Subject: worm gearbox for our conveyor and mixer drives

Hello,

We build small conveyors, mixers and packaging machines. We need a right-angle worm gearbox to sit between a flange motor and the driven shaft, about 30,000 a year. Our customers compare these drives on price, so it has to be a cheap product.

The motor runs at 1,400 rpm, gives at most 0.55 kW and turns either way. We want 50 to 62 rpm at the output. The gearbox must stand 115 Nm when a loaded belt starts, carry 3 kN across the end of its output shaft, and last 10,000 hours at the motor's full power. It works in dusty halls of up to 40 °C, in any mounting position, and nobody will ever change its oil. One fitter holds it overhead, so please stay under 7.5 kg with oil. The motor must come off without opening the oil space, and we want to fit other motor sizes later without a new gearbox.

It has to fit machines laid out for the common size 063:

- Output: hollow, 25 H8, 112 mm long, keyway 8 mm wide to 28.3 mm.
- Both side faces: 53 mm from the middle, spigot 80 h8 reaching to 56 mm, eight M8 threads 14 mm deep on a 95 mm circle.
- Base and top: 72 mm below and 107 mm above the output axis, four 8.5 mm holes each, 100 mm apart along the motor's axis and 85 mm across it.
- End away from the motor: 72 mm from the output axis, 8.5 mm holes 85 mm apart, 80 mm above and 50 mm below that axis.
- Motor: IEC 71 B14 (spigot 70 mm, four M6 on 85 mm, flange 105 mm, shaft 14 x 30 mm with a 5 mm key). Its axis lies 63 mm above the output axis and its face 109 mm from it.

Regards,
Purchasing, drives

---

**What 63 mm between the shafts has to carry**

The motor's 0.55 kW at 1,400 rpm is 3.75 Nm. I want about 56 rpm out, so 25:1. At an efficiency of 78%, which I still have to prove, that gives 3.75 x 25 x 0.78 = 73 Nm in steady running. The starting peak is 115 Nm. I size the gears for 130 Nm, which needs 130 / (25 x 0.78) = 6.7 Nm at the input.

The centre distance is fixed, so the first choice is how to split the 25. I take a right-hand worm with two starts of module 2 and a wheel of 50 teeth. The worm's pitch diameter is 26 mm and its root 21 mm. The wheel's pitch radius is 50.6 mm, so the tooth force, which is also the worm's thrust, is 130 / 0.0506 = 2.6 kN.

One start and 25 teeth would need about module 4. The lead stays the same, but the worm's root shrinks to 16 mm and it sags (21/16)⁴ = 3 times as far. Three starts and 75 teeth go the other way. I estimate 121 MPa at the root of one module 2 tooth carrying 130 Nm alone. At two thirds of the module and 115 Nm that becomes about 160 MPa, above the 150 MPa at which the bronze may yield. Two starts sit between these.

The lead angle is 8.85 degrees. That doesn't lock itself safely, so a hanging load needs a brake.

**A case that opens on one side**

A case split through the shafts would run a joint across the bearing bores. Instead, one housing holds both worm seats and one wheel seat, and a side cover on a 112 mm pilot holds the other. The 106 mm wheel passes through that opening. Both worm seats are 62 mm, so the worm's largest collar, 41 mm, passes in from the motor end with room to lift over the wheel.

Iron would be the traditional case material. The castings here weigh more than 2 kg in aluminium. In iron they would weigh 7.2/2.7 times as much, at least 3.3 kg more, and the gearbox would reach about 9.5 kg. I choose A380, die cast, since 30,000 a year pays for the dies. It asks for draft of about 1.5 degrees, pockets behind the pads to keep walls even, and about 0.5 mm of stock on the seats. Both shaft axes are bored on one fixture, because the mesh depends on their distance and squareness. Ribs and fins shed the heat.

**Worm, wheel and the warm joint between bronze and iron**

The worm is 31CrMoV9, threaded to size from tempered bar, then nitrided and polished. A carburised worm would be quenched, and every thread would need grinding afterwards. The price is a polished rather than ground flank, so efficiency may start a few points low.

The wheel needs tin bronze only where it slides. Making the hub in bronze too would add some 0.17 litre, or 1.5 kg, of the dearest metal here. So a ring of centrifugally cast CuSn12 sits on a ductile iron hub, which is sand cast round a core.

A press fit alone won't hold it. When the wheel warms by 67 K, the bronze outgrows the iron by 82 x 7·10⁻⁶ x 67 = 0.038 mm, and the fit is 0.06 mm at its tightest. I use the fit only for centring and clamp the ring with twelve M6 screws on a 68 mm circle. At a low 5.2 kN each they hold 12 x 5.2 kN x 0.12 x 0.034 m = 255 Nm by friction.

**Where the thrust goes**

Two taper roller bearings, one at each end of the worm, would carry more thrust. But aluminium grows more than steel, and over the 104 mm between them a 67 K rise shifts their setting by about 0.07 mm. I use a fixed 6305 at the closed end and a 6007 that floats in its bore at the motor end. Circlips hold the fixed bearing, and shims take up the play. At 2.6 kN the housing groove sees 9 MPa and the worm's groove 60 MPa.

The hollow shaft runs in two 6009 bearings. Shims behind them set the end play and centre the wheel under the worm.

**Sealed for life, with a motor that comes off**

The motor bolts to a separate die-cast flange outside the input seal. A sintered sleeve is keyed to the motor's shaft, and its teeth slide on the toothed end of the worm, so no thrust reaches the motor. Another motor needs only another flange and sleeve. The worm's end is hollow because the 30 mm motor shaft reaches into it. The sleeve's nose enters that hollow 6 mm before the teeth meet, so the fitter doesn't have to see them.

The case takes 0.33 litre of synthetic oil and has no breather, which would leak in some positions. I estimate 0.4 bar inside when hot. The input seal is fluoro-rubber, as its lip runs at 2.6 m/s. The output seals run at 0.13 m/s and are nitrile. An O-ring in the cover's pilot closes the joint.

Bearings, seals, shims, circlips, screws, end cap and plug are bought. The nameplate and a spacer ring are blanked from strip.

**Order of assembly**

The ring is pressed and screwed onto the hub, and the output bearings follow. A shim and the wheel go into the housing from the open side. The worm passes in over the wheel and is lowered into mesh. The floating bearing is pressed onto it, then the fixed one with its shims, spacer and circlips. Then come the cover with its O-ring and shim, the seals and the end cap. Oil and plug follow, then the motor flange, sleeve and nameplate.

**Check against the brief**

- *Speed, 50 to 62 rpm:* met, 56 rpm, either way.
- *115 Nm at starting:* to be tested for the housing and its feet; the gears and joints hold by calculation. The ring's joint holds 255 Nm. One tooth alone sees about 107 MPa against 150. With a torque arm on the cover, its eight screws at 4 kN hold 8 x 4 kN x 0.12 x 0.062 m = 238 Nm. A stalled motor can reach about 168 Nm. The joints hold that, but a single tooth would see about 156 MPa and may yield, so machines that jam need a cut-out. That is open until the buyer agrees to fit one.
- *10,000 hours at 0.55 kW:* not shown for the worm's fixed bearing, to be tested for the wheel's flanks and the seals. In the worse direction of turning the thrust also tilts the worm, and the fixed bearing carries about 2.3 kN equivalent: (22.5/2.3)³ = 940 million turns, or 11,100 hours. That rests on the unproven 78%; at 85% the thrust grows and leaves some 9,000 hours. I must measure the efficiency before release, and above about 80% this bearing needs a higher rating. At a constant 130 Nm it would last only some 2,800 hours. That is the cost of one plain ball bearing.
- *3 kN at the shaft's end:* met for the bearings, to be tested for the housing. The nearer bearing takes 3 x 92.5/73 = 3.8 kN plus 0.9 kN from the mesh, which gives about 26,000 hours.
- *Dusty 40 °C halls, any position, no oil change:* to be tested. Against dust, all three shaft seals have a second lip. At 0.55 kW about 120 W becomes heat, and I expect 35 to 40 K of rise. At a constant 130 Nm it would be 60 to 70 K, too hot for the nitrile seals in such a hall.
- *Under 7.5 kg:* met. It weighs 6.2 kg, and under 6.6 kg even if the oil comes on top.
- *Motor removal and other motors:* met for removal, as motor, flange and sleeve all lie outside the input seal. Other motors need their own flange and sleeve, still to be designed. A 19 mm motor shaft is too thick for a keyed nose inside the worm, so it needs a longer flange.
- *Size 063 and motor interfaces:* met as given. The motor flange stands 63 + 52.5 - 107 = 8.5 mm above the top face, so a machine bolted there must stop short of it.
- *Cheap at 30,000 a year:* not costed. The weak spot is the bronze teeth. They need a hobber that feeds radially. Five-axis milling takes over two hours a ring and suits first lots only.

design.py (build123d, millimetres) builds the pieces and their assembly, and ends with product, the parts list, where each made piece names the folder of its shop programs. Its other words: bodies: what moves as one, the first standing still; joins: how the copies of a body hold; joints: a tree, each at 0 in the pose drawn; flexible: thin and springy; stops: copies that meet at the end of a range; couples: gears, screws, belts and cables; order: each copy with the way it comes from, and how far; show: about six seconds of the product at work; comes_out: pulls right out; yearly: how many are made in a year; spec: the ratings, loads, sizes and flows of such a product; fills: oil, gas, sand, potting or vacuum in a vessel, not drawn. Part 1 of 2:

FILE: design.py
"""Right-angle worm reducer, size 063, 25:1, with a hollow output and an IEC 71 B14 input."""
import math
from functools import cache

from build123d import *


# Sizes run from the middle of the wheel: x along the output, y along the worm, z up.
CENTRES = 63
DRAFT, STOCK, BLEND, LEAD_IN, EDGE_BREAK = 1.5, 0.5, 1.5, 0.7, 0.3

# Housing: feet and pads
BASE, TOP, END, SIDE = 72, 107, 72, 51.5
PAD, PAD_X, PAD_Y, RELIEF = 8, 30, 35, 4
FOOT_TOP, PAD_LOW = -36, 68
WAIST_Y, WAIST_Z, WAIST_X, WAIST_LOW = 60, (-9, 38), (37, -33.5), (-27, -12)
CHANNEL, WEB = 24, 28
LEDGE_X, LEDGE_Y, LEDGE_Z, TROUGH, RIB = 36, 27, 99, 20, 3
FINS, TOP_RIB = (36.5, 53.5), 55.5
BOLT_D, BOLT_X, BOLT_Y, BOLT_Z = 8.5, 42.5, 50, (-50, 80)
# Housing: wheel drum and worm tunnel
DRUM_R, CHAMBER_FLOOR, JOINT, JOINT_R = 58.5, -29, 38, 59.5
TUNNEL_R, COLLAR_R, COLLAR_Y = 31, 36, 40
LUG_R, LUG_PITCH, LUG_HOLE, LUG_DEPTH = 6.5, 55, 6.5, (22, 12)
MOTOR_PAD, MOTOR_PAD_R, TAIL_R, TAIL_Z = 77, 38, 28, 22
SEAT_SLOT_Z, SEAT_SLOT_DRAFT, PRE_STAGE_DEPTH = (17, 51), 3, 10
PLUG_Y, PLUG_SEAT, PLUG_D, PLUG_PITCH = 28, 97.5, 16.66, 1.337  # G3/8, ISO 228
PLUG_WELL_R, PLUG_COLLAR_R, PLUG_COLLAR_TOP = 13, 16, 99.5
PLUG_THREAD, PLUG_BOSS_R = 12.5, 12  # the boss inside the tunnel
PLUG_LONG, PLUG_RING = 12, (17, 21, 1.5)  # DIN 908 and DIN 7603
PLATE_W, PLATE_H, PLATE_T, PLATE_R, PLATE_Y, PLATE_Z = 35, 24, 0.5, 2, -59, -4
SPARE_PORT_Z, SPARE_PORT_R = 19, 10.5
DIMPLES, DIMPLE_D, PRY_PADS = ((43, 90), (53, -43), (43.5, -57)), 5, (45, 90, 135)
EJECTOR_MARKS = ((50, 103), (68, 80), (68, -50), (50, -68))
# Output faces: worm box 063
FACE, SPIGOT_END, SPIGOT_D, STAR_R, LOBE_R, LOBE_BLEND = 53, 56, 80, 41.5, 7.5, 3.5
M8_CIRCLE, M8_DEPTH = 95, 14
BORE, BORE_LAND, KEY_W, KEY_TO = 25, 36, 8, 15.8  # H8, keyway DIN 6885
BORE_RELIEF = 28  # cored; the wall round it feeds both ends of the casting
RELIEF_SLOPE = (BORE_RELIEF - BORE) / 2
# Side cover
COVER_TOP, EAR_R, COVER_CIRCLE, COVER_START, COVER_THREAD, M6_CLEAR = 45, 7, 124, 22.5, 10.5, 6.6
PILOT_D, PILOT_END, PILOT_PLAY, SPOT_FACE = 112, 28.5, 0.08, 18  # H8/f7
O_RING, O_RING_AT, O_GROOVE_D, O_GROOVE_W = (108, 2), 33.5, 108.8, 2.7
# Bearings (bore, outside, width, over the inner ring) and seals (bore, outside, width)
B6009, B6305, B6007 = (45, 75, 16, 54.6), (25, 62, 17, 36.8), (35, 62, 14, 43.6)
OUT_SEAL, IN_SEAL, CAP = (45, 65, 8), (35, 62, 7), (62, 7)
WORM_SEAT = B6305[1]
TIGHT = 0.015  # m5 journals
SEAL_GRIP = 0.25  # press allowance on the outside of seals and cap, DIN 3760
TRACK_EASE = 0.1  # seal tracks lie this far under size (h11), so the bearings pass over them freely
HUB_SHOULDER, SHIM = 28.5, 0.5  # each shim is picked to take up its bearing's end play
SEAT_FLOOR = HUB_SHOULDER + B6009[2] + SHIM
OUT_SEAL_AT, SEAL_STOP_D = 46.5, 59  # the shoulder that each output seal is pressed against
FIXED_IN, FLOAT_IN, FLOAT_FLOOR, IN_SEAL_AT = -44, 45, 44, 60.5
OIL_WAY_R, OIL_WAY_ANGLE, OIL_WAY_TO = 21.8, 30, 32  # through both worm seats' shoulders, where they face the wheel
FIXED_OUT = FIXED_IN - B6305[2]
CAP_FLOOR = -END + LEAD_IN + CAP[1]
BORE_CLIP, SHAFT_CLIP = (65, 2, 2.15), (23.9, 1.2, 1.3)  # DIN 472 and 471: groove diameter, clip, groove width
SPACER = (25.2, 35, 2)
# Gears
MODULE, STARTS, TEETH, FLANK, BACKLASH = 2, 2, 50, 20, 0.16
WORM_R = 13  # pitch radius
WORM_TIP, WORM_ROOT = WORM_R + MODULE, WORM_R - 1.25 * MODULE
LEAD_ANGLE = math.degrees(math.asin(MODULE * STARTS / (2 * WORM_R)))
AXIAL_MODULE = MODULE / math.cos(math.radians(LEAD_ANGLE))
AXIAL_FLANK = math.degrees(math.atan(math.tan(math.radians(FLANK)) * AXIAL_MODULE / MODULE))
LEAD = math.pi * AXIAL_MODULE * STARTS
WHEEL_R = AXIAL_MODULE * TEETH / 2
HOB_FLANK, HOB_TIP, CROWN = WORM_TIP + 0.1, WORM_R + 1.25 * MODULE, 0.02  # crown: eases the wheel's tooth ends to let oil in
THREAD_HALF, NECK_END, WORM_START, HOLLOW_D, HOLLOW_DEPTH, CENTRE_DEPTH = 18, 32, -67, 25, 35, 4
FIXED_COLLAR, FLOAT_COLLAR, TRACK_END, TRACK_LEAD = 32, 41, 72, 3
RIM_D, RIM_W, RIM_BORE, RIM_CHAMFER, RIM_TIGHT = 106, 20, 58, 1, 0.06
DISC_D, DISC_W, SHOULDER_D, RIM_CIRCLE = 82, 10, 52, 68
KEY_ANGLE = 90 + 7 * 360 / TEETH
# Input: IEC 71 B14
MOTOR_FACE, FLANGE_D, FLANGE_T, RECESS_D, RECESS_DEPTH, MOTOR_CIRCLE = 109, 105, 7, 70, 3, 85
SLOT_START, NECK_R, FLANGE_WALL = 75, 35, 3.5
FLANGE_CIRCLE, FLANGE_START, FLANGE_FLOOR, FLANGE_PILOT, FLANGE_PLAY, FLANGE_BORE, FLANGE_THREAD = 76, 22, 82, 74, 0.05, 54, 13
MOTOR_SHAFT, MOTOR_SHAFT_LONG, MOTOR_KEY_W, MOTOR_KEY_TO = 14, 30, 5, 9.3  # keyway DIN 6885
SPLINE_M, SPLINE_Z, SPLINE_PLAY, SPLINE_FROM, WORM_END = 1, 32, 0.25, 81, 93
POINT_W, POINT_ANGLE = 2.9, 30  # the vee between the ends of two coupling teeth
WORM_POINTS, SLEEVE_POINTS = (15.4, 18), (15.4, 16.5)  # the radii between which it runs
SLEEVE_D, SLEEVE_STEP, SLEEVE_HUB, SLEEVE_END = 42, 97, 30, 105
NOSE_D, NOSE_TIP, NOSE_TAPER, NOSE_ANGLE, NOSE_BORE = 24.6, 75, 3, 25, 11  # the sleeve's nose enters the worm before the teeth meet
SHAFT_STOP = MOTOR_FACE - MOTOR_SHAFT_LONG - 1  # the sleeve is pushed onto the motor's shaft as far as this shoulder
GRUB_D, GRUB_LONG, GRUB_AT = 5, 6, 101  # over the motor's key

LUGS = [(x, CENTRES + z) for x in (-LUG_PITCH / 2, LUG_PITCH / 2) for z in (-LUG_PITCH / 2, LUG_PITCH / 2)]
PRE_STAGE_HOLES = [(x, 39) for x in (-27.5, 27.5)]
BORE_GROOVE = FIXED_OUT - SHIM - BORE_CLIP[1]
SHAFT_GROOVE = FIXED_OUT - SHIM - SPACER[2] - SHAFT_CLIP[1]
GROOVE_ROOT = math.pi * AXIAL_MODULE / 2 + BACKLASH - 2 * (WORM_R - WORM_ROOT) * math.tan(math.radians(AXIAL_FLANK))
OUTPUT_AXIS = Plane.YZ.location
FAR_SIDE = OUTPUT_AXIS * Rot(0, 180, 0)
WORM_AXIS = Plane((0, 0, CENTRES), x_dir=(-1, 0, 0), z_dir=(0, 1, 0)).location


def lean(depth, angle=DRAFT):
    return depth * math.tan(math.radians(angle))


def polar(r, angle):
    return r * math.cos(math.radians(angle)), r * math.sin(math.radians(angle))


def circle_of(d, count, start=0):
    return [polar(d / 2, start + k * 360 / count) for k in range(count)]


M8_HOLES = circle_of(M8_CIRCLE, 8)
COVER_SCREWS = circle_of(COVER_CIRCLE, 8, COVER_START)
RIM_SCREWS = circle_of(RIM_CIRCLE, 12)  # they carry all the torque, as the warm bronze grows off its seat
FLANGE_SCREWS = circle_of(FLANGE_CIRCLE, 4, FLANGE_START)
SPARE_HOLES = circle_of(MOTOR_CIRCLE, 4, SLOT_START - 15) + circle_of(MOTOR_CIRCLE, 4, SLOT_START + 15)
PAD_BOLTS = [(x, y) for x in (-BOLT_X, BOLT_X) for y in (-BOLT_Y, BOLT_Y)]
END_BOLTS = {way: [(x, z) for z in heights for x in (-BOLT_X, BOLT_X)] for way, heights in ((-1, BOLT_Z), (1, BOLT_Z[:1]))}


def mirrored(half):
    """The corners of an outline that is symmetric about its upright axis."""
    return half + [(-u, v) for u, v in reversed(half)]


def turned(profile):
    """A body of revolution about Z, from (radius, z) corners."""
    with BuildPart() as body:
        with BuildSketch(Plane.XZ):
            Polygon(*profile)
        revolve(axis=Axis.Z)
    return body.part


def both_ends(half):
    return turned(half + [(r, -z) for r, z in reversed(half)])


def drafted(outline, plane, depth, edge=0, angle=DRAFT):
    """A boss or pocket that narrows away from its plane, with its far edge rounded."""
    with BuildPart() as body:
        extrude(outline, depth, taper=angle)
        if edge:
            fillet(body.faces().sort_by(Axis.Z)[-1].edges(), edge)
    return plane.location * body.part


def window(u0, u1, v0, v1, r=2.5):
    with BuildSketch() as outline:
        with Locations(((u0 + u1) / 2, (v0 + v1) / 2)):
            RectangleRounded(abs(u1 - u0), abs(v1 - v0), r)
    return outline.sketch


def lobed(r, lobe_r, places, blend):
    with BuildSketch() as outline:
        Circle(r)
        with Locations(*places):
            Circle(lobe_r)
        fillet([v for v in outline.vertices() if abs(math.hypot(v.X, v.Y) - r) < 1e-4
                and min(math.dist((v.X, v.Y), p) for p in places) < lobe_r + 1e-4], blend)
    return outline.sketch


def across_x(x, way):
    return Plane((x, 0, 0), x_dir=(0, way, 0), z_dir=(way, 0, 0))


def across_y(y, way):
    return Plane((0, y, 0), x_dir=(-way, 0, 0), z_dir=(0, way, 0))


def across_z(z, way):
    return Plane((0, 0, z), x_dir=(way, 0, 0), z_dir=(0, 0, way))


def cornered(corners, r):
    with BuildSketch() as outline:
        Polygon(*corners)
        fillet(outline.vertices(), r)
    return outline.sketch


def disc(r):
    with BuildSketch() as outline:
        Circle(r)
    return outline.sketch


def core_pin(d, depth):
    """A cored hole that goes down from z = 0."""
    return drafted(disc(d / 2), across_z(0, -1), depth, 1, 2)


def tapped(d, pitch, depth):
    """A blind thread that goes down from z = 0, with its drilled end."""
    core, drilled = round(d - pitch + 0.01, 1) / 2, depth + 2 * pitch
    return turned([(0, 0), (0, -drilled - lean(core, 20)), (core, -drilled), (core, -depth), (d / 2, -depth), (d / 2, 0)])


def bored(d, mouth, floor):
    """A seat along Z, with a lead-in at its mouth."""
    return turned([(0, mouth), (d / 2 + LEAD_IN, mouth), (d / 2, mouth + math.copysign(LEAD_IN, floor - mouth)), (d / 2, floor), (0, floor)])


def output_boss(root):
    """The eight-lobed side face and its spigot, as cast, standing on z = root."""
    rise = FACE + STOCK - root
    with BuildPart() as boss:
        star = lobed(STAR_R + lean(rise), LOBE_R + lean(rise), M8_HOLES, LOBE_BLEND)
        add(drafted(star, across_z(root, 1), rise))
        add(drafted(disc(SPIGOT_D / 2 + STOCK), across_z(FACE + STOCK, 1), SPIGOT_END - FACE - STOCK))
    return boss.part


def output_cores(mouth):
    """What the die leaves hollow in an output boss: bearing seat, seal seat and leads for the threads."""
    seat, stop, floor, ledge = B6009[1] / 2 - STOCK / 2, SEAL_STOP_D / 2, SEAT_FLOOR - STOCK, OUT_SEAL_AT + STOCK
    inner = turned([(0, mouth), (seat, mouth), (seat - lean(B6009[2]), floor), (stop, floor), (stop - lean(ledge - floor, 3), ledge), (0, ledge)])
    outer = drafted(disc(OUT_SEAL[1] / 2 - STOCK / 2), across_z(SPIGOT_END, -1), SPIGOT_END - ledge)
    savers = PolarLocations(seat - 2, 8) * drafted(window(-1.2, 1.2, -5.5, 5.5, 1), across_z(floor, 1), 2, angle=8)  # thin the wall behind each lobe
    return [inner + savers, outer] + [Pos(*p, FACE + STOCK) * core_pin(6.3, 17.2) for p in M8_HOLES]


def output_cuts(mouth):
    """What is machined on an output boss: both seats, the face, the spigot and eight M8 threads."""
    spigot = SPIGOT_D / 2 - 0.01  # h8
    seats = [bored(B6009[1], mouth, SEAT_FLOOR), bored(OUT_SEAL[1], SPIGOT_END, OUT_SEAL_AT)]
    face = turned([(spigot, FACE), (JOINT_R, FACE), (JOINT_R, SPIGOT_END), (spigot - EDGE_BREAK, SPIGOT_END), (spigot, SPIGOT_END - EDGE_BREAK)])
    return [*seats, face] + [Pos(*p, FACE) * tapped(8, 1.25, M8_DEPTH) for p in M8_HOLES]


def housing_block():
    """The envelope: pads on four sides, relieved and waisted between them."""
    top, base = TOP + STOCK, -BASE - STOCK
    with BuildPart() as block:
        with BuildSketch(Plane.YZ) as side:
            Polygon(*mirrored([(LEDGE_Y, -62), (PAD_Y + 1, base), (END, base), (END, FOOT_TOP), (END - 2, FOOT_TOP + 1),
                               (WAIST_Y, WAIST_Z[0]), (WAIST_Y, WAIST_Z[1] + 8), (END - 2, PAD_LOW - 1), (END, PAD_LOW),
                               (END, top), (PAD_Y + 1, top), (LEDGE_Y, LEDGE_Z)]))
            fillet([v for v in side.vertices() if abs(v.X) == WAIST_Y], 40)
            fillet([v for v in side.vertices() if abs(v.X) == END], 2)
        extrude(amount=SIDE, both=True)
        with BuildSketch(Plane.XY):
            RectangleRounded(2 * SIDE, 2 * END, BLEND)
            for way in (1, -1):
                Polygon(*mirrored([(way * CHANNEL, way * (END - RELIEF)), (way * PAD_X, way * END)]), mode=Mode.SUBTRACT)
        extrude(amount=top, both=True, mode=Mode.INTERSECT)
        with BuildSketch(Plane.XZ) as waist:
            for x, low, way in zip(WAIST_X, WAIST_LOW, (1, -1)):
                Polygon(*[(way * SIDE, FOOT_TOP - 2), (way * SIDE, PAD_LOW + 2), (x, WAIST_Z[1]), (x, low)][::way])
            fillet([v for v in waist.vertices() if abs(v.X) < SIDE], 12)
            Polygon(*mirrored([(CHANNEL, TOP - RELIEF), (PAD_X, top)]))
            Polygon(*mirrored([(PAD_X, base), (CHANNEL, RELIEF - BASE)]))
        extrude(amount=END, both=True, mode=Mode.SUBTRACT)
        for way in (1, -1):
            add(drafted(window(-PAD_Y, PAD_Y, base - 5, top + 5), across_x(way * SIDE, -way), SIDE - LEDGE_X, BLEND), mode=Mode.SUBTRACT)
    return block.part


def pad_gussets():
    """The ledges flare out to the corners of the four top pads."""
    ledge = [(LEDGE_Y + 0.5, LEDGE_Z), (LEDGE_Y + 2, LEDGE_Z - 2), (PAD_Y + 1, LEDGE_Z + 2), (PAD_Y + 1, TOP - 0.5)]
    corner = Vector(PAD_Y + 0.5, LEDGE_Z + 3)
    with BuildPart() as gussets:
        with BuildSketch(Plane.YZ.offset(LEDGE_X - 1)):
            Polygon(*ledge)
        with BuildSketch(Plane.YZ.offset(SIDE - 1)):
            Polygon(*[corner + (Vector(p) - corner) / 4 for p in ledge])
        loft()
        mirror(about=Plane.YZ)
        mirror(about=Plane.XZ)
    return gussets.part


def motor_seat():
    """The pear-shaped seat for the motor flange or a pre-stage, cored out from both sides where it meets the waist."""
    root, back = WAIST_Y - 1, END - RELIEF - 2
    with BuildSketch() as pear:
        with BuildLine():
            slant = math.degrees(math.asin((MOTOR_PAD_R - TAIL_R) / (CENTRES - TAIL_Z)))
            head = CenterArc((0, CENTRES), MOTOR_PAD_R, -slant, 180 + 2 * slant)
            tail = CenterArc((0, TAIL_Z), TAIL_R, 180 + slant, 180 - 2 * slant)
            Line(head @ 1, tail @ 0)
            Line(tail @ 1, head @ 0)
        make_face()
    with BuildPart() as seat:
        add(drafted(pear.sketch, across_y(root, 1), MOTOR_PAD + STOCK - root))
        with Locations((0, back, CENTRES)):
            Box(2 * SIDE, END, TOP, align=(Align.CENTER, Align.MAX, Align.MIN), mode=Mode.SUBTRACT)
        low, high = SEAT_SLOT_Z
        outline = cornered([(WAIST_Y, low), (back, low), (back, high), (back - RIB, high), (WAIST_Y, WAIST_Z[1] - 1)], 1.2)
        slot = drafted(outline, across_x(-MOTOR_PAD_R, 1), MOTOR_PAD_R - WEB, 0.5, SEAT_SLOT_DRAFT)
        add([slot, slot.mirror(Plane.YZ)], mode=Mode.SUBTRACT)
    return seat.part


def housing_frame():
    """The envelope cored out to two webs, with cooling fins between them and a pocket behind each pad."""
    fin_high, fin_low = FINS
    half, inner = RIB / 2, CHANNEL - 0.5
    with BuildPart() as frame:
        add(housing_block())
        for way in (1, -1):
            end, under, over = across_y(way * END, -way), across_z(-BASE, 1), across_z(TOP, -1)
            add([drafted(window(-inner, inner, half - fin_high, TAIL_Z if way > 0 else 45), end, 34),
                 drafted(window(-inner, inner, half - fin_low, -half - fin_high), end, 44, BLEND),
                 drafted(window(-inner, inner, -BASE - 5, -half - fin_low), end, END - fin_low - half, BLEND),
                 drafted(window(-inner, inner, way * (fin_high + half), way * (fin_low - half)), under, 16, BLEND),
                 drafted(window(-inner, inner, way * (PAD_Y + RIB), way * (TOP_RIB - half)), over, 24),
                 *[drafted(window(side * half, side * inner, way * (TOP_RIB + half), way * (END - RELIEF - RIB)), over, 22) for side in (1, -1)]],
                mode=Mode.SUBTRACT)
        add(drafted(window(-inner, inner, half - fin_high, fin_high - half), under, 16, BLEND), mode=Mode.SUBTRACT)
        add(drafted(window(-TROUGH, TROUGH, -PAD_Y, PAD_Y), over, 24), mode=Mode.SUBTRACT)
        with BuildSketch(Plane.XZ):
            Polygon(*mirrored([(TROUGH - 8, TOP - 14), (TROUGH, TOP - 3)]))
        extrude(amount=PAD_Y + 8, both=True, mode=Mode.SUBTRACT)
        add(motor_seat())
        wide = TAIL_R + 0.8
        add(drafted(window(-wide, wide, TAIL_Z - wide, CENTRES + TAIL_R, TAIL_R + STOCK), across_y(WAIST_Y - 9, 1), 9))
        add(drafted(window(-inner, inner, TAIL_Z - inner, CENTRES, 22), across_y(MOTOR_PAD + STOCK, -1), 36), mode=Mode.SUBTRACT)
        pad = PAD - lean(SIDE - WEB)
        pocket = cornered(mirrored([(LEDGE_Y - 1, -56), (PAD_Y - 1, pad - BASE), (END - pad, pad - BASE), (END - pad, FOOT_TOP),
                                    (WAIST_Y - 4.5, WAIST_Z[0] - 2), (WAIST_Y - 4.5, WAIST_Z[1] + 8), (END - pad, PAD_LOW - 4),
                                    (END - pad, TOP - pad), (PAD_Y, TOP - pad), (LEDGE_Y + 2, LEDGE_Z - RIB)]), 2)
        for way in (1, -1):
            add(drafted(pocket, across_x(way * SIDE, -way), SIDE - WEB, 1.2), mode=Mode.SUBTRACT)
            add(drafted(window(1 - PAD_Y, PAD_Y - 1, CENTRES, LEDGE_Z - 5), across_x(way * (WEB + 2), -way), 6.5, BLEND), mode=Mode.SUBTRACT)
        add(pad_gussets())
    return frame.part


def housing_shell():
    """Wheel drum and worm tunnel with their bosses, still solid."""
    far, collar = WAIST_X[1], COLLAR_R - lean(END - COLLAR_Y)
    with BuildPart() as shell:
        add(OUTPUT_AXIS * turned([(0, far), (DRUM_R - 1, far), (DRUM_R, 1 - WEB), (DRUM_R, WEB - 1), (0, WEB - 1)]))
        add(WORM_AXIS * turned([(0, -END), (collar, -END), (COLLAR_R, -COLLAR_Y), (TUNNEL_R, 4 - COLLAR_Y), (TUNNEL_R, COLLAR_Y - 4),
                                (COLLAR_R, COLLAR_Y), (collar, MOTOR_PAD + STOCK), (0, MOTOR_PAD + STOCK)]))
        add(FAR_SIDE * output_boss(-far))
        fillet(next(f for f in shell.faces().filter_by(Plane.YZ) if abs(f.center().X - far) < 0.01).inner_wires()[0].edges(), BLEND)
        ears = lobed(JOINT_R + 0.4, EAR_R + 0.4, COVER_SCREWS, 4)
        add(drafted(ears, across_x(CHANNEL - 0.3, 1), JOINT + STOCK - CHANNEL + 0.3))
        for angle in PRY_PADS:
            add(Pos(0, *polar(JOINT_R - 1, angle)) * drafted(disc(4.5), across_x(CHANNEL + 1, 1), JOINT - CHANNEL - 4))
        for x, z in LUGS:
            long = 15 if z > CENTRES else 30
            add(Pos(x, 0, z) * drafted(disc(LUG_R + lean(long)), across_y(long - END, -1), long))
        with Locations((0, -END, CENTRES + LUG_PITCH / 2)):
            Box(2 * PAD_X + 2, RELIEF + 1, LUG_PITCH / 2, align=(Align.CENTER, Align.MIN, Align.MAX))
        with BuildSketch() as boss:  # for a flange screw
            Polygon((FLANGE_CIRCLE / 2 + 18, 0), (26, 11.5), (26, -11.5))
            fillet(boss.vertices().sort_by(Axis.X)[-1], LUG_R)
        for k in range(4):
            root = 46 if k == 3 else 57  # the lowest runs into the drum
            add(WORM_AXIS * Rot(0, 0, FLANGE_START + 90 * k) * drafted(boss.sketch, across_z(root, 1), MOTOR_PAD + STOCK - root))
        add(Pos(0, PLUG_Y) * drafted(disc(PLUG_COLLAR_R), across_z(PLUG_COLLAR_TOP - 14, 1), 14, 1))
        add(drafted(window(-PLATE_W / 2 - 1, PLATE_W / 2 + 1, PLATE_Z - PLATE_H / 2 - 1, PLATE_Z + PLATE_H / 2 + 1), across_y(PLATE_Y + 5, -1), 5, 0.5))
        add(Pos(Z=SPARE_PORT_Z) * drafted(disc(SPARE_PORT_R), across_y(PLATE_Y + 12, -1), 11.7, 1))
        add(Pos(Z=SPARE_PORT_Z) * drafted(disc(SPARE_PORT_R - 5), across_y(PLATE_Y, 1), 2.5, 0.8, 10), mode=Mode.SUBTRACT)
    return shell.part


@cache
def housing_outside():
    with BuildPart() as outside:
        add(housing_frame())
        add(housing_shell())
        add(Pos(0, PLUG_Y, TOP) * core_pin(2 * PLUG_WELL_R - STOCK, TOP - PLUG_SEAT - STOCK), mode=Mode.SUBTRACT)
    return outside.part


def tunnel_core(way, shoulder, mouth):
    """The worm's tunnel from the fill port's boss to one end; a rib left along it keeps the two upper cover screws out of the oil."""
    seat, bore = WORM_SEAT / 2 - STOCK / 2, TUNNEL_R - 4
    with BuildPart() as core:
        add(WORM_AXIS * turned([(0, PLUG_Y), (bore - 0.5, PLUG_Y), (bore + 0.5, shoulder), (seat - 0.6, shoulder), (seat, mouth), (0, mouth)]))
        add(Pos(bore - 1, 0, COVER_SCREWS[1][1]) * drafted(disc(6.5), across_y(PLUG_Y, way), 32 - way * PLUG_Y, 3, 1), mode=Mode.SUBTRACT)
        add(Pos(0, PLUG_Y, PLUG_SEAT) * core_pin(2 * PLUG_BOSS_R, PLUG_THREAD), mode=Mode.SUBTRACT)
    return core.part


def oil_way(way):
    """Takes away a worm seat's shoulder where the wheel's chamber comes too near behind it, and lets oil through to the bearing."""
    path = CenterArc((0, 0), OIL_WAY_R, -90 - OIL_WAY_ANGLE, 2 * OIL_WAY_ANGLE)
    with BuildPart() as gap:
        with BuildSketch(Plane.XY.offset(way * OIL_WAY_TO)):
            SlotArc(path, SPOT_FACE)
        extrude(amount=way * (FLOAT_FLOOR - OIL_WAY_TO))
    return WORM_AXIS * gap.part


def housing_cores():
    """The hollows of the casting, by the way in which their cores draw."""
    joint, pad = JOINT + STOCK, MOTOR_PAD + STOCK
    chamber = drafted(disc(PILOT_D / 2 - STOCK), across_x(joint, -1), joint - CHAMBER_FLOOR, 3, 1)
    seats, *leads = [FAR_SIDE * core for core in output_cores(-CHAMBER_FLOOR)]
    marks = [(WEB, DIMPLES, core_pin(DIMPLE_D, 2.5)), (SIDE, EJECTOR_MARKS, drafted(disc(DIMPLE_D / 2), across_z(0, -1), 0.3, angle=10))]
    near, far = [[Location((way * x, y, z), (0, way * 90, 0)) * pin for x, places, pin in marks for y, z in mirrored(list(places))] for way in (1, -1)]
    return {"+X": [chamber, seats, *near, *[OUTPUT_AXIS * Pos(*p, joint) * core_pin(4.6, 12.8) for p in COVER_SCREWS]],
            "-X": leads + far,
            "+Y": [tunnel_core(1, FLOAT_FLOOR + STOCK, pad),
                   *[WORM_AXIS * Pos(*p, pad) * core_pin(4.8, deep) for p, deep in zip(FLANGE_SCREWS, (15, 15, 15, 23))],
                   *[Location((x, pad, z), (-90, 0, 0)) * core_pin(4, PRE_STAGE_DEPTH) for x, z in PRE_STAGE_HOLES]],
            "-Y": [tunnel_core(-1, FIXED_IN - STOCK, -END), *[Location((x, -END, z), (90, 0, 0)) * core_pin(LUG_HOLE, LUG_DEPTH[z > CENTRES]) for x, z in LUGS]],
            "+Z": [Pos(0, PLUG_Y, PLUG_SEAT + STOCK) * core_pin(14, PLUG_THREAD - 1.5)]}


def make_housing():
    with BuildPart() as housing:
        add(housing_outside())
        add([core for cores in housing_cores().values() for core in cores], mode=Mode.SUBTRACT)
        split(bisect_by=Plane.XY.offset(TOP), keep=Keep.BOTTOM)
        split(bisect_by=Plane.XY.offset(-BASE))
        split(bisect_by=across_y(MOTOR_PAD, -1))
        add([FAR_SIDE * cut for cut in output_cuts(-CHAMBER_FLOOR)], mode=Mode.SUBTRACT)
        # the cover's joint face, pilot bore and threads
        with BuildSketch(Plane.YZ.offset(JOINT)):
            Circle(JOINT_R + 3)
            with PolarLocations(COVER_CIRCLE / 2, 8, COVER_START):
                Circle(SPOT_FACE / 2)
        extrude(amount=SIDE - JOINT, mode=Mode.SUBTRACT)
        add(OUTPUT_AXIS * bored(PILOT_D, JOINT, PILOT_END - 1), mode=Mode.SUBTRACT)
        add([OUTPUT_AXIS * Pos(*p, JOINT) * tapped(6, 1, COVER_THREAD) for p in COVER_SCREWS], mode=Mode.SUBTRACT)
        # the worm's seats, circlip groove and flange threads
        for way, shoulder, mouth in ((-1, FIXED_IN, -END), (1, FLOAT_FLOOR, MOTOR_PAD)):
            add([WORM_AXIS * bored(WORM_SEAT, mouth, shoulder), oil_way(way)], mode=Mode.SUBTRACT)
        add(WORM_AXIS * Pos(Z=BORE_GROOVE) * washer(0, BORE_CLIP[0], BORE_CLIP[2]), mode=Mode.SUBTRACT)
        add([WORM_AXIS * Pos(*p, MOTOR_PAD) * tapped(6, 1, FLANGE_THREAD) for p in FLANGE_SCREWS], mode=Mode.SUBTRACT)
        # fill port
        with Locations((0, PLUG_Y, PLUG_SEAT)):
            Cylinder(PLUG_WELL_R, TOP - PLUG_SEAT, align=(Align.CENTER, Align.CENTER, Align.MIN), mode=Mode.SUBTRACT)
            Hole(PLUG_D / 2, PLUG_THREAD + 1)
        # bolt holes through the pads
        with Locations(*[(x, y, z) for x, y in PAD_BOLTS for z in (TOP - PAD / 2, PAD / 2 - BASE)]):
            Cylinder(BOLT_D / 2, PAD + 2, mode=Mode.SUBTRACT)
        with Locations(*[(x, way * (END - PAD / 2), z) for way in END_BOLTS for x, z in END_BOLTS[way]]):
            Cylinder(BOLT_D / 2, PAD + 2, rotation=(90, 0, 0), mode=Mode.SUBTRACT)
    return housing.part


@cache
def cover_casting():
    with BuildPart() as casting:
        add(drafted(lobed(JOINT_R, EAR_R, COVER_SCREWS, 4), across_z(JOINT - STOCK, 1), COVER_TOP - JOINT + STOCK, BLEND))
        add(output_boss(COVER_TOP))
        fillet(casting.faces().filter_by(Plane.XY).sort_by(Axis.Z)[1].inner_wires()[0].edges(), BLEND)
        add(drafted(disc(PILOT_D / 2 + STOCK), across_z(JOINT - STOCK, -1), JOINT - PILOT_END))
        add(output_cores(PILOT_END - STOCK), mode=Mode.SUBTRACT)
        with PolarLocations(46.5, 8, COVER_START):
            add(drafted(window(-4.5, 4.5, -12, 12, 4), across_z(PILOT_END - STOCK, 1), 13, BLEND, 3), mode=Mode.SUBTRACT)
    return casting.part


def make_side_cover():
    pilot, low, high = (PILOT_D - PILOT_PLAY) / 2, O_RING_AT - O_GROOVE_W / 2, O_RING_AT + O_GROOVE_W / 2
    with BuildPart() as cover:
        add(cover_casting())
        add(output_cuts(PILOT_END), mode=Mode.SUBTRACT)
        add(turned([(0, 0), (END, 0), (END, JOINT), (pilot, JOINT), (pilot, high), (O_GROOVE_D / 2, high), (O_GROOVE_D / 2, low), (pilot, low),
                    (pilot, PILOT_END + LEAD_IN), (pilot - LEAD_IN, PILOT_END), (0, PILOT_END)]), mode=Mode.SUBTRACT)
        with Locations((0, 0, COVER_TOP)), PolarLocations(COVER_CIRCLE / 2, 8, COVER_START):
            Hole(M6_CLEAR / 2)
    return cover.part


@cache
def flange_outside():
    back, face, foot = MOTOR_FACE - FLANGE_T, MOTOR_FACE + STOCK, MOTOR_PAD - STOCK
    with BuildPart() as casting:
        with BuildSketch() as plate:
            Circle(FLANGE_D / 2)
            with PolarLocations(MOTOR_CIRCLE / 2 + 10, 4, SLOT_START):
                SlotCenterToCenter(20, M6_CLEAR, mode=Mode.SUBTRACT)
            fillet([v for v in plate.vertices() if math.hypot(v.X, v.Y) > FLANGE_D / 2 - 1 and abs(v.Y) > 1], BLEND)
        add(drafted(plate.sketch, across_z(face, -1).rotated((0, 0, 2 * SLOT_START)), face - back, 1))
        add(drafted(lobed(NECK_R, 8.5, FLANGE_SCREWS, 2.5), across_z(back, -1).rotated((0, 0, 2 * FLANGE_START)), back - foot))
        fillet(casting.faces().filter_by(Plane.XY).sort_by(Axis.Z)[1].inner_wires()[0].edges(), 1)
        add(drafted(disc(B6007[1] / 2 + STOCK), across_z(foot, -1), MOTOR_PAD - FLANGE_PILOT))
        with PolarLocations(0, 4, SLOT_START + 45):
            add(flange_rib())
    return casting.part


def flange_inside():
    face = MOTOR_FACE + STOCK
    with BuildSketch() as bell:  # with a bay for each screw
        Circle(NECK_R - FLANGE_WALL)
        with PolarLocations(0, 2, FLANGE_START, 180):
            SlotCenterToCenter(FLANGE_CIRCLE, 13)
        fillet([v for v in bell.vertices() if math.hypot(v.X, v.Y) < NECK_R and abs(v.Y) > 0.01], 2)
    with BuildPart() as room:
        add(drafted(bell.sketch, across_z(face, -1).rotated((0, 0, 2 * FLANGE_START)), face - FLANGE_FLOOR, 0.6))
        add(drafted(disc(RECESS_D / 2 - STOCK), across_z(face, -1), RECESS_DEPTH))
        add(drafted(disc(FLANGE_BORE / 2), across_z(FLANGE_FLOOR, -1), FLANGE_FLOOR - FLANGE_PILOT + STOCK, angle=2))
    return room.part


def flange_rib():
    back = MOTOR_FACE - FLANGE_T
    with BuildPart() as rib:
        for z, tip, thick in ((back + 1, FLANGE_D / 2 - 2, 3.2), (back - 14, NECK_R - 1, 2.4)):
            with BuildSketch(Plane.XY.offset(z)), Locations((NECK_R - 2, 0)):
                Rectangle(tip - NECK_R + 2, thick, align=(Align.MIN, Align.CENTER))
        loft()
    return rib.part


def make_motor_flange():
    pilot = (B6007[1] - FLANGE_PLAY) / 2
    with BuildPart() as flange:
        add(flange_outside())
        add(flange_inside(), mode=Mode.SUBTRACT)
        add(turned([(0, FLANGE_PILOT), (pilot - STOCK, FLANGE_PILOT), (pilot, FLANGE_PILOT + STOCK), (pilot, MOTOR_PAD), (FLANGE_D / 2, MOTOR_PAD),
                    (FLANGE_D / 2, MOTOR_FACE - EDGE_BREAK), (FLANGE_D / 2 - EDGE_BREAK, MOTOR_FACE), (RECESS_D / 2 + EDGE_BREAK, MOTOR_FACE),
                    (RECESS_D / 2, MOTOR_FACE - EDGE_BREAK), (RECESS_D / 2, MOTOR_FACE - RECESS_DEPTH), (0, MOTOR_FACE - RECESS_DEPTH)]), mode=Mode.INTERSECT)
        with Locations((0, 0, MOTOR_FACE)):
            with Locations(*SPARE_HOLES):
                Hole(M6_CLEAR / 2, FLANGE_T + 1)
            with PolarLocations(FLANGE_CIRCLE / 2, 4, FLANGE_START):
                Hole(M6_CLEAR / 2)
    return flange.part


def tooth_gap(module, teeth, angle, play, root, outside):
    """The gap between two involute teeth, centred on +X and widened by play, between two radii."""
    pitch = module * teeth / 2
    base = pitch * math.cos(math.radians(angle))

    def involute(r):
        pressure = math.acos(min(base / r, 1))
        return math.tan(pressure) - pressure

    flank = [polar(r, math.degrees((math.pi * module / 2 + play) / (2 * pitch) + involute(r) - involute(pitch))) for r in (root, pitch, outside)]
    other = [(x, -y) for x, y in flank]
    with BuildSketch() as gap:
        with BuildLine():
            ThreePointArc(*other)
            Line(other[2], flank[2])
            ThreePointArc(*flank[::-1])
            Line(flank[0], other[0])
        make_face()
    return gap.sketch


def spline_gap(play):
    return tooth_gap(SPLINE_M, SPLINE_Z, FLANK, play, SPLINE_M * (SPLINE_Z / 2 - 1.25), SPLINE_M * (SPLINE_Z / 2 + 1.35))


def tooth_points(inner, outer):
    """The vees that point the ends of the coupling teeth, going down from z = 0, so that they find their gaps unseen."""
    with BuildPart() as vee:
        with BuildSketch(), Locations(((inner + outer) / 2, 0)):
            SlotCenterToCenter(outer - inner, POINT_W)
        extrude(amount=-2 * SPLINE_M, taper=POINT_ANGLE)
    return [Rot(0, 0, k * 360 / SPLINE_Z) * vee.part for k in range(SPLINE_Z)]


def undercut(r, shoulder, way):
    """The grinding relief at the foot of a journal, DIN 509 E"""
    return [(r - 0.3, shoulder), (r - 0.3, shoulder + way * 1.4), (r, shoulder + way * 2.5)]


def worm_profile():
    """The worm's outline from the cap end: fixed journal, thread, floating journal, seal track and toothed end."""
    small, large, neck, tips = (B6305[0] + TIGHT) / 2, (B6007[0] + TIGHT) / 2, WORM_ROOT - 0.25, SPLINE_M * (SPLINE_Z + 2) / 2
    relief, track, journal_end = tips - 2.5 * SPLINE_M, (IN_SEAL[0] - TRACK_EASE) / 2, FLOAT_IN + B6007[2]
    return [(small - 0.5, WORM_START), (small, WORM_START + 0.5), *undercut(small, FIXED_IN, -1)[::-1], (FIXED_COLLAR / 2, FIXED_IN), (FIXED_COLLAR / 2, FIXED_IN + 3),
            (neck, -NECK_END), (neck, -THREAD_HALF - 5.5), (WORM_TIP, -THREAD_HALF), (WORM_TIP, THREAD_HALF), (neck, THREAD_HALF + 5.5), (neck, NECK_END + 4),
            (FLOAT_COLLAR / 2, FLOAT_IN - 2), (FLOAT_COLLAR / 2, FLOAT_IN), *undercut(large, FLOAT_IN, 1), (large, journal_end), (track, journal_end + 0.5),
            (track, TRACK_END - TRACK_LEAD), (relief + 1, TRACK_END), (relief, TRACK_END + 1), (relief, SPLINE_FROM), (tips, SPLINE_FROM), (tips, WORM_END - 0.5), (tips - 0.5, WORM_END)]


def make_worm():
    floor = WORM_END - HOLLOW_DEPTH
    with BuildPart() as groove:
        with BuildLine():
            Helix(LEAD, LEAD, WORM_R)
        with BuildSketch(Plane.XZ):
            wide = GROOVE_ROOT / 2 + lean(WORM_TIP + 0.5 - WORM_ROOT, AXIAL_FLANK)
            Polygon((WORM_ROOT, -GROOVE_ROOT / 2), (WORM_TIP + 0.5, -wide), (WORM_TIP + 0.5, wide), (WORM_ROOT, GROOVE_ROOT / 2))
        sweep(is_frenet=True)
    with BuildPart() as worm:
        add(turned([(0, WORM_START + CENTRE_DEPTH), (lean(CENTRE_DEPTH, 30), WORM_START), *worm_profile(),
                    (HOLLOW_D / 2 + lean(1, 30), WORM_END), (HOLLOW_D / 2, WORM_END - 1), (HOLLOW_D / 2, floor), (0, floor - lean(HOLLOW_D / 2, 20))]))
        add(Pos(0, 0, SHAFT_GROOVE) * washer(SHAFT_CLIP[0], 30, SHAFT_CLIP[2]), mode=Mode.SUBTRACT)
        for start in range(STARTS):
            for turn in range(-2, 2):
                add(Location((0, 0, turn * LEAD), (0, 0, start * 360 / STARTS)) * groove.part, mode=Mode.SUBTRACT)
        with BuildSketch(Plane.XY.offset(SPLINE_FROM)), PolarLocations(0, SPLINE_Z):
            add(spline_gap(SPLINE_PLAY))
        extrude(amount=WORM_END - SPLINE_FROM, mode=Mode.SUBTRACT)
        with Locations((0, 0, WORM_END)):
            add(tooth_points(*WORM_POINTS), mode=Mode.SUBTRACT)
    return worm.part


def hub_profile():
    """Half of the hollow shaft's outline: the disc that carries the rim, barrel, journal and seal track."""
    seat, shoulder, journal, track = (DISC_D + RIM_TIGHT) / 2, SHOULDER_D / 2, (B6009[0] + TIGHT) / 2, (OUT_SEAL[0] - TRACK_EASE) / 2
    return [(seat, DISC_W / 2 - LEAD_IN), (seat - LEAD_IN, DISC_W / 2), (shoulder + BLEND, DISC_W / 2), (shoulder, DISC_W / 2 + BLEND), (shoulder, HUB_SHOULDER),
            *undercut(journal, HUB_SHOULDER, 1), (journal, HUB_SHOULDER + B6009[2]), (track, SEAT_FLOOR), (track, SPIGOT_END - 1.2), (track - 0.7, SPIGOT_END), (0, SPIGOT_END)]


def make_wheel_hub():
    relief = SPIGOT_END - BORE_LAND
    with BuildPart() as hub:
        add(both_ends(hub_profile()))
        add(both_ends([(BORE_RELIEF / 2, relief - RELIEF_SLOPE), (BORE / 2, relief), (BORE / 2, SPIGOT_END - 1), (BORE / 2 + 1, SPIGOT_END), (0, SPIGOT_END)]), mode=Mode.SUBTRACT)
        Box(KEY_TO, KEY_W, 2 * SPIGOT_END, align=(Align.MIN, Align.CENTER, Align.CENTER), mode=Mode.SUBTRACT)
        with Locations(*RIM_SCREWS):
            Hole(3)  # M6
    return hub.part


def generated(z, reach, side):
    """The point of the wheel that the worm's thread touches, z from mid-face and reach below the worm's axis; side: either flank, or 0 for the crest."""
    r, screw = math.hypot(z, reach), LEAD / (2 * math.pi)
    half = math.pi * AXIAL_MODULE / 4 - lean(r - WORM_R, AXIAL_FLANK) + CROWN * (2 * z / RIM_W) ** 4
    along = side * half + screw * math.atan2(z, reach)
    slope = side * lean(reach / r, AXIAL_FLANK) + screw * z / r ** 2
    touch = (WHEEL_R - CENTRES + reach) / slope if side else 0  # here the flank's normal meets the pitch line
    return Vector(CENTRES - reach, touch).rotate(Axis.Z, math.degrees((along - touch) / WHEEL_R))


def wheel_gap():
    """The room that the thread sweeps out of the turning wheel: its flanks wrap the worm and touch it along lines."""
    with BuildPart() as gap:
        for z in [k * (RIM_W + 1) / 6 for k in range(-3, 4)]:
            root, deep, shallow = math.sqrt(HOB_TIP ** 2 - z ** 2), math.sqrt(HOB_FLANK ** 2 - z ** 2), CENTRES - RIM_D / 2
            left, right = [[generated(z, deep + (shallow - deep) * k / 3, side) for k in range(4)] for side in (1, -1)]
            with BuildSketch(Plane.XY.offset(z)):
                with BuildLine():
                    add([Edge.make_spline(flank, parameters=[0, 1, 2, 3]) for flank in (left, right)])
                    Line(left[-1], right[-1])
                    ThreePointArc(right[0], generated(z, root, 0), left[0])
                make_face()
        loft()
    return gap.part


def make_wheel_rim():
    with BuildPart() as rim:
        with BuildSketch(Plane.XZ) as section:
            with Locations((RIM_BORE / 2, 0)):
                Rectangle((RIM_D - RIM_BORE) / 2, RIM_W, align=(Align.MIN, Align.CENTER))
            chamfer(section.vertices().group_by(Axis.X)[-1], RIM_CHAMFER)
            with Locations((CENTRES, 0)):  # the throat
                Circle(WORM_R - MODULE, mode=Mode.SUBTRACT)
        revolve(axis=Axis.Z)
        add(bored(DISC_D, -RIM_W / 2, DISC_W / 2), mode=Mode.SUBTRACT)
        with Locations(*RIM_SCREWS):
            Hole(M6_CLEAR / 2)
        with PolarLocations(0, TEETH):
            add(wheel_gap(), mode=Mode.SUBTRACT)
    return rim.part


def sleeve_socket():
    """The toothed recess in the sleeve that takes the worm's toothed end."""
    pitch = SPLINE_M * SPLINE_Z / 2
    with BuildSketch() as socket:
        Circle(pitch + 1.25 * SPLINE_M)
        with PolarLocations(0, SPLINE_Z):
            add(spline_gap(0), mode=Mode.SUBTRACT)
        Circle(pitch - 0.7 * SPLINE_M)
        Circle(NOSE_D / 2, mode=Mode.SUBTRACT)
    return socket.sketch


def sleeve_bore():
    """The hole and keyway as pressed, before boring."""
    with BuildSketch() as bore:
        Circle(NOSE_BORE / 2)
        Rectangle(MOTOR_KEY_TO, MOTOR_KEY_W, align=(Align.MIN, Align.CENTER))
    return bore.sketch


def make_input_sleeve():
    nose = NOSE_D / 2
    with BuildPart() as sleeve:
        add(turned([(0, NOSE_TIP), (nose - lean(NOSE_TAPER, NOSE_ANGLE), NOSE_TIP), (nose, NOSE_TIP + NOSE_TAPER), (nose, SPLINE_FROM), (SLEEVE_D / 2, SPLINE_FROM),
                    (SLEEVE_D / 2, SLEEVE_STEP), (SLEEVE_HUB / 2, SLEEVE_STEP), (SLEEVE_HUB / 2, SLEEVE_END), (0, SLEEVE_END)]))
        for outline, start, end in ((sleeve_socket(), SPLINE_FROM, WORM_END), (sleeve_bore(), NOSE_TIP, SLEEVE_END)):
            with BuildSketch(Plane.XY.offset(start)):
                add(outline)
            extrude(amount=end - start, mode=Mode.SUBTRACT)
        add(bored(MOTOR_SHAFT, SLEEVE_END, SHAFT_STOP), mode=Mode.SUBTRACT)
        with Locations(Location((0, 0, SPLINE_FROM), (180, 0, 180 / SPLINE_Z))):
            add(tooth_points(*SLEEVE_POINTS), mode=Mode.SUBTRACT)
        with BuildSketch(Plane.YZ), Locations((0, GRUB_AT)):
            Circle(GRUB_D / 2)
        extrude(amount=SLEEVE_HUB, mode=Mode.SUBTRACT)
    return sleeve.part


def make_nameplate():
    with BuildPart() as plate:
        with BuildSketch():
            RectangleRounded(PLATE_W, PLATE_H, PLATE_R)
        extrude(amount=PLATE_T)
    return plate.part


def washer(bore, outside, thick):
    return turned([(bore / 2, 0), (outside / 2, 0), (outside / 2, thick), (bore / 2, thick)])


def make_spacer():
    return washer(*SPACER)


def make_bearing(size):
    """The inner ring with its raceway, and the outer ring with the row of balls drawn as one bead"""
    bore, outside, width, land = size
    rings = []
    for a, b, mode in ((bore, land, Mode.SUBTRACT), (outside + bore - land, outside, Mode.ADD)):
        with BuildPart() as ring:
            add(washer(a, b, width))
            chamfer([e for e in ring.edges().filter_by(GeomType.CIRCLE) if round(2 * e.radius, 2) in (bore, outside)], 0.6)
            with Locations((0, 0, width / 2)):
                Torus((bore + outside) / 4, 0.15 * (outside - bore) + 0.02 * (mode == Mode.SUBTRACT), mode=mode)
        rings.append(ring.part)
    return rings


def make_lip_seal(size):
    """DIN 3760, with its open side on z = 0; steel case, rubber and garter spring are one body"""
    shaft, seat, width = (size[0] - TRACK_EASE) / 2, (size[1] + SEAL_GRIP) / 2, size[2]
    with BuildPart() as seal:
        add(turned([(seat, 0), (seat, width - 0.5), (seat - 0.5, width), (shaft + 3, width), (shaft + 2.5, width - 1),
                    (shaft + 1.5, width - 1), (shaft, width - 0.5), (shaft, width - 1.2), (shaft + 0.8, width - 3), (shaft - 0.2, 2),
                    (shaft + 0.8, 1), (shaft + 3, 1), (shaft + 3, width - 2.5), (seat - 2, width - 2.5), (seat - 2, 0)]))
        with Locations((0, 0, width)), PolarLocations(seat - 4, 8):
            Box(2.5, 2.5, 1.2, mode=Mode.SUBTRACT)
    return seal.part


def make_end_cap():
    """A steel cup in a thin skin of rubber, drawn as one body"""
    r, width = (CAP[0] + SEAL_GRIP) / 2, CAP[1]
    return turned([(r - 2, 0), (r, 0), (r, width - 0.5), (r - 0.5, width), (0, width), (0, width - 1.5), (r - 2, width - 1.5)])


def make_circlip(groove_d, thick, band):
    """A ring with two eyes; the band lies outside the groove's diameter, or inside it if negative."""
    edges = sorted((groove_d, groove_d + 2 * band))
    with BuildPart() as clip:
        with BuildSketch():
            Circle(edges[1] / 2)
            Circle(edges[0] / 2, mode=Mode.SUBTRACT)
            with Locations(*[polar(groove_d / 2 + math.copysign(2.6, band), way * 500 / groove_d) for way in (1, -1)]):
                Circle(2.4)
                Circle(1, mode=Mode.SUBTRACT)
            Rectangle(groove_d, 4.5, align=(Align.MIN, Align.CENTER), mode=Mode.SUBTRACT)
        extrude(amount=thick)
    return clip.part


def make_o_ring():
    with BuildPart() as ring:
        Torus((O_GROOVE_D + PILOT_D) / 4, O_RING[1] / 2)
    return ring.part


def make_screw():
    """ISO 14580 M6 x 16, with a T30 six-lobe socket."""
    with BuildPart() as screw:
        add(turned([(0, -16), (2.4, -16), (3, -15.4), (3, 0), (5, 0), (5, 4.4), (0, 4.4)]))
        fillet(screw.edges().sort_by(Axis.Z)[-1], 0.8)
        with BuildSketch(Plane.XY.offset(4.4)):
            Circle(2.8)
            with PolarLocations(3.1, 6):
                Circle(1.1, mode=Mode.SUBTRACT)
        extrude(amount=-2.2, mode=Mode.SUBTRACT)
    return screw.part


def socket_head(profile, flats, depth):
    with BuildPart() as head:
        add(turned(profile))
        with BuildSketch(Plane.XY.offset(profile[-1][1])):
            RegularPolygon(flats / 2, 6, major_radius=False)
        extrude(amount=-depth, mode=Mode.SUBTRACT)
    return head.part


def make_fill_plug():
    return socket_head([(0, -PLUG_LONG), (PLUG_D / 2, -PLUG_LONG), (PLUG_D / 2, 0), (11, 0), (11, 2.5), (10.5, 3), (0, 3)], 8, 6)


def make_grub_screw():
    r = GRUB_D / 2
    return socket_head([(0, -GRUB_LONG), (r - 0.6, -GRUB_LONG), (r, 0.6 - GRUB_LONG), (r, 0), (0, 0)], 2.5, 2.3)

if __name__ == "__main__":
    box = Pos(0, 0, BASE)
    near, far, worm = box * OUTPUT_AXIS, box * FAR_SIDE, box * WORM_AXIS
    out_inner, out_outer = make_bearing(B6009)
    fixed_inner, fixed_outer = make_bearing(B6305)
    float_inner, float_outer = make_bearing(B6007)
    screw, shim, out_seal = make_screw(), washer(60, B6009[1] - 0.1, SHIM), make_lip_seal(OUT_SEAL)
    assembly = Compound(children=[
        box * make_housing(),  # Housing-1
        near * make_side_cover(),  # Side cover-1
        worm * make_motor_flange(),  # Motor flange-1
        worm * make_worm(),  # Worm-1
        near * Rot(0, 0, KEY_ANGLE) * make_wheel_hub(),  # Wheel hub-1
        near * Rot(0, 0, KEY_ANGLE) * make_wheel_rim(),  # Wheel rim-1
        *[near * Rot(0, 0, KEY_ANGLE) * Pos(*p, RIM_W / 2) * screw for p in RIM_SCREWS],  # Rim screw
        worm * make_input_sleeve(),  # Input sleeve-1
        worm * Location((MOTOR_KEY_TO + GRUB_LONG, 0, GRUB_AT), (0, 90, 0)) * make_grub_screw(),  # Grub screw-1
        box * Location((0, PLATE_Y, PLATE_Z), (90, 0, 0)) * make_nameplate(),  # Nameplate-1
        worm * Pos(0, 0, FIXED_OUT - SHIM - SPACER[2]) * make_spacer(),  # Spacer-1
        worm * Pos(0, 0, FIXED_OUT - SHIM) * washer(*SPACER[:2], SHIM),  # Shaft shim-1
        worm * Pos(0, 0, FIXED_OUT - SHIM) * washer(50, WORM_SEAT - 0.1, SHIM),  # Bore shim-1
        *[side * Pos(0, 0, HUB_SHOULDER) * out_inner for side in (near, far)],  # Output bearing inner
        *[side * Pos(0, 0, HUB_SHOULDER) * out_outer for side in (near, far)],  # Output bearing outer
        *[side * Pos(0, 0, SEAT_FLOOR - SHIM) * shim for side in (near, far)],  # Shim
        *[side * Pos(0, 0, OUT_SEAL_AT) * out_seal for side in (near, far)],  # Output seal
        worm * Pos(0, 0, FIXED_OUT) * fixed_inner,  # Fixed bearing inner-1
        worm * Pos(0, 0, FIXED_OUT) * fixed_outer,  # Fixed bearing outer-1
        worm * Pos(0, 0, FLOAT_IN) * float_inner,  # Floating bearing inner-1
        worm * Pos(0, 0, FLOAT_IN) * float_outer,  # Floating bearing outer-1
        worm * Location((0, 0, BORE_GROOVE), (0, 0, 90)) * make_circlip(*BORE_CLIP[:2], -5.5),  # Bore circlip-1
        worm * Pos(0, 0, SHAFT_GROOVE) * make_circlip(*SHAFT_CLIP[:2], 3),  # Shaft circlip-1
        worm * Pos(0, 0, IN_SEAL_AT) * make_lip_seal(IN_SEAL),  # Input seal-1
        worm * Location((0, 0, CAP_FLOOR), (180, 0, 0)) * make_end_cap(),  # End cap-1
        near * Pos(0, 0, O_RING_AT) * make_o_ring(),  # O-ring-1
        *[near * Pos(*p, COVER_TOP) * screw for p in COVER_SCREWS],  # Cover screw
        *[worm * Pos(*p, FLANGE_FLOOR) * screw for p in FLANGE_SCREWS],  # Flange screw
        box * Pos(0, PLUG_Y, PLUG_SEAT) * washer(*PLUG_RING),  # Plug ring-1
        box * Pos(0, PLUG_Y, PLUG_SEAT + PLUG_RING[2]) * make_fill_plug(),  # Fill plug-1
    ])


def copies(name, count):
    return [f"{name}-{k + 1}" for k in range(count)]


def bearing(name, k=1):
    return [f"{name} bearing inner-{k}", f"{name} bearing outer-{k}"]


BLUE = "#123f9a paint"
SCREW = {"bought": "ISO 14580 M6x16 hexalobular socket screw, 8.8, with locking patch", "finish": "zinc steel", "material": "steel", "grams": 5,
         "threads": [{"male": True, "d": 6, "pitch": 1, "from": [0, 0, 0], "to": [0, 0, -16]}]}
COVER_SIDE, CLOSED_SIDE, MOTOR_END, CAP_END = [1, 0, 0], [-1, 0, 0], [0, 1, 0], [0, -1, 0]
WHEEL_AT, WORM_AT = [0, 0, BASE], [0, 0, BASE + CENTRES]

product = {
    "name": "Worm gearbox, size 063, 25:1",
    "yearly": 30000,
    "pieces": {
        "Housing": {"folder": "housing", "material": "aluminium A380", "finish": BLUE},
        "Side cover": {"folder": "side_cover", "material": "aluminium A380", "finish": BLUE},
        "Motor flange": {"folder": "motor_flange", "material": "aluminium A380", "finish": BLUE},
        "Worm": {"folder": "worm", "material": "nitriding steel 31CrMoV9", "finish": "steel"},
        "Wheel hub": {"folder": "wheel_hub", "material": "ductile iron", "finish": "steel"},
        "Wheel rim": {"folder": "wheel_rim", "material": "bronze CuSn12", "finish": "bronze"},  # centrifugally cast, CuSn12-C-GZ
        "Input sleeve": {"folder": "input_sleeve", "material": "sintered steel", "finish": "steel"},
        "Nameplate": {"folder": "nameplate", "material": "aluminium 1050-H14", "finish": "aluminium"},
        "Spacer": {"folder": "spacer", "material": "steel DC01", "finish": "steel"},
        **{f"{name} bearing {ring}": {"bought": f"BEARING {number}"} for name, number in (("Output", 6009), ("Fixed", 6305), ("Floating", 6007)) for ring in ("inner", "outer")},
        "Shim": {"bought": "shim ring DIN 988 60x75x0.5", "finish": "steel", "material": "steel", "grams": 6},
        "Bore shim": {"bought": "shim ring DIN 988 50x62x0.5", "finish": "steel", "material": "steel", "grams": 4},
        "Shaft shim": {"bought": "shim ring DIN 988 25x35x0.5", "finish": "steel", "material": "steel", "grams": 2},
        "Output seal": {"bought": "shaft seal DIN 3760 AS 45x65x8 NBR", "finish": "black rubber", "material": "rubber NBR", "grams": 22},
        "Input seal": {"bought": "shaft seal DIN 3760 AS 35x62x7 FKM", "finish": "black rubber", "material": "rubber FKM", "grams": 24},
        "End cap": {"bought": "sealing cap 62x7, NBR on steel", "finish": "black rubber", "material": "rubber NBR", "grams": 28},
        "Bore circlip": {"bought": "circlip DIN 472 62x2", "finish": "blackened steel", "material": "spring steel", "grams": 12, "flexible": True},
        "Shaft circlip": {"bought": "circlip DIN 471 25x1.2", "finish": "blackened steel", "material": "spring steel", "grams": 2, "flexible": True},
        "O-ring": {"bought": "ORING 108x2", "material": "rubber NBR"},
        "Cover screw": SCREW,
        "Flange screw": SCREW,
        "Rim screw": SCREW,
        "Grub screw": {"bought": "ISO4026 M5x6"},  # with a locking patch
        "Plug ring": {"bought": "sealing ring DIN 7603 A 17x21x1.5", "finish": "aluminium", "material": "aluminium", "grams": 0.5},
        "Fill plug": {"bought": "screw plug DIN 908 G3/8 with collar and hexagon socket", "finish": BLUE, "material": "steel", "grams": 26,  # painted after filling
                      "threads": [{"male": True, "d": PLUG_D, "pitch": PLUG_PITCH, "from": [0, 0, 0], "to": [0, 0, -PLUG_LONG]}]},
    },
    "bodies": {
        "case": ["Housing-1"],
        "worm": ["Worm-1", "Fixed bearing inner-1", "Floating bearing inner-1", "Shaft shim-1", "Spacer-1", "Shaft circlip-1"],
        "sleeve": ["Input sleeve-1", "Grub screw-1"],
        "wheel": ["Wheel hub-1", "Wheel rim-1", *copies("Rim screw", len(RIM_SCREWS)), *copies("Output bearing inner", 2)],
    },
    "joins": [
        ["Wheel rim-1", "Wheel hub-1", "press"],
        *[[ring, "Wheel hub-1", "press"] for ring in copies("Output bearing inner", 2)],
        ["Fixed bearing inner-1", "Worm-1", "press"],
        ["Floating bearing inner-1", "Worm-1", "press"],
        ["Output seal-1", "Side cover-1", "press"],
        *[[seal, "Housing-1", "press"] for seal in ("Output seal-2", "Input seal-1", "End cap-1")],
        ["Nameplate-1", "Housing-1", "glue"],
    ],
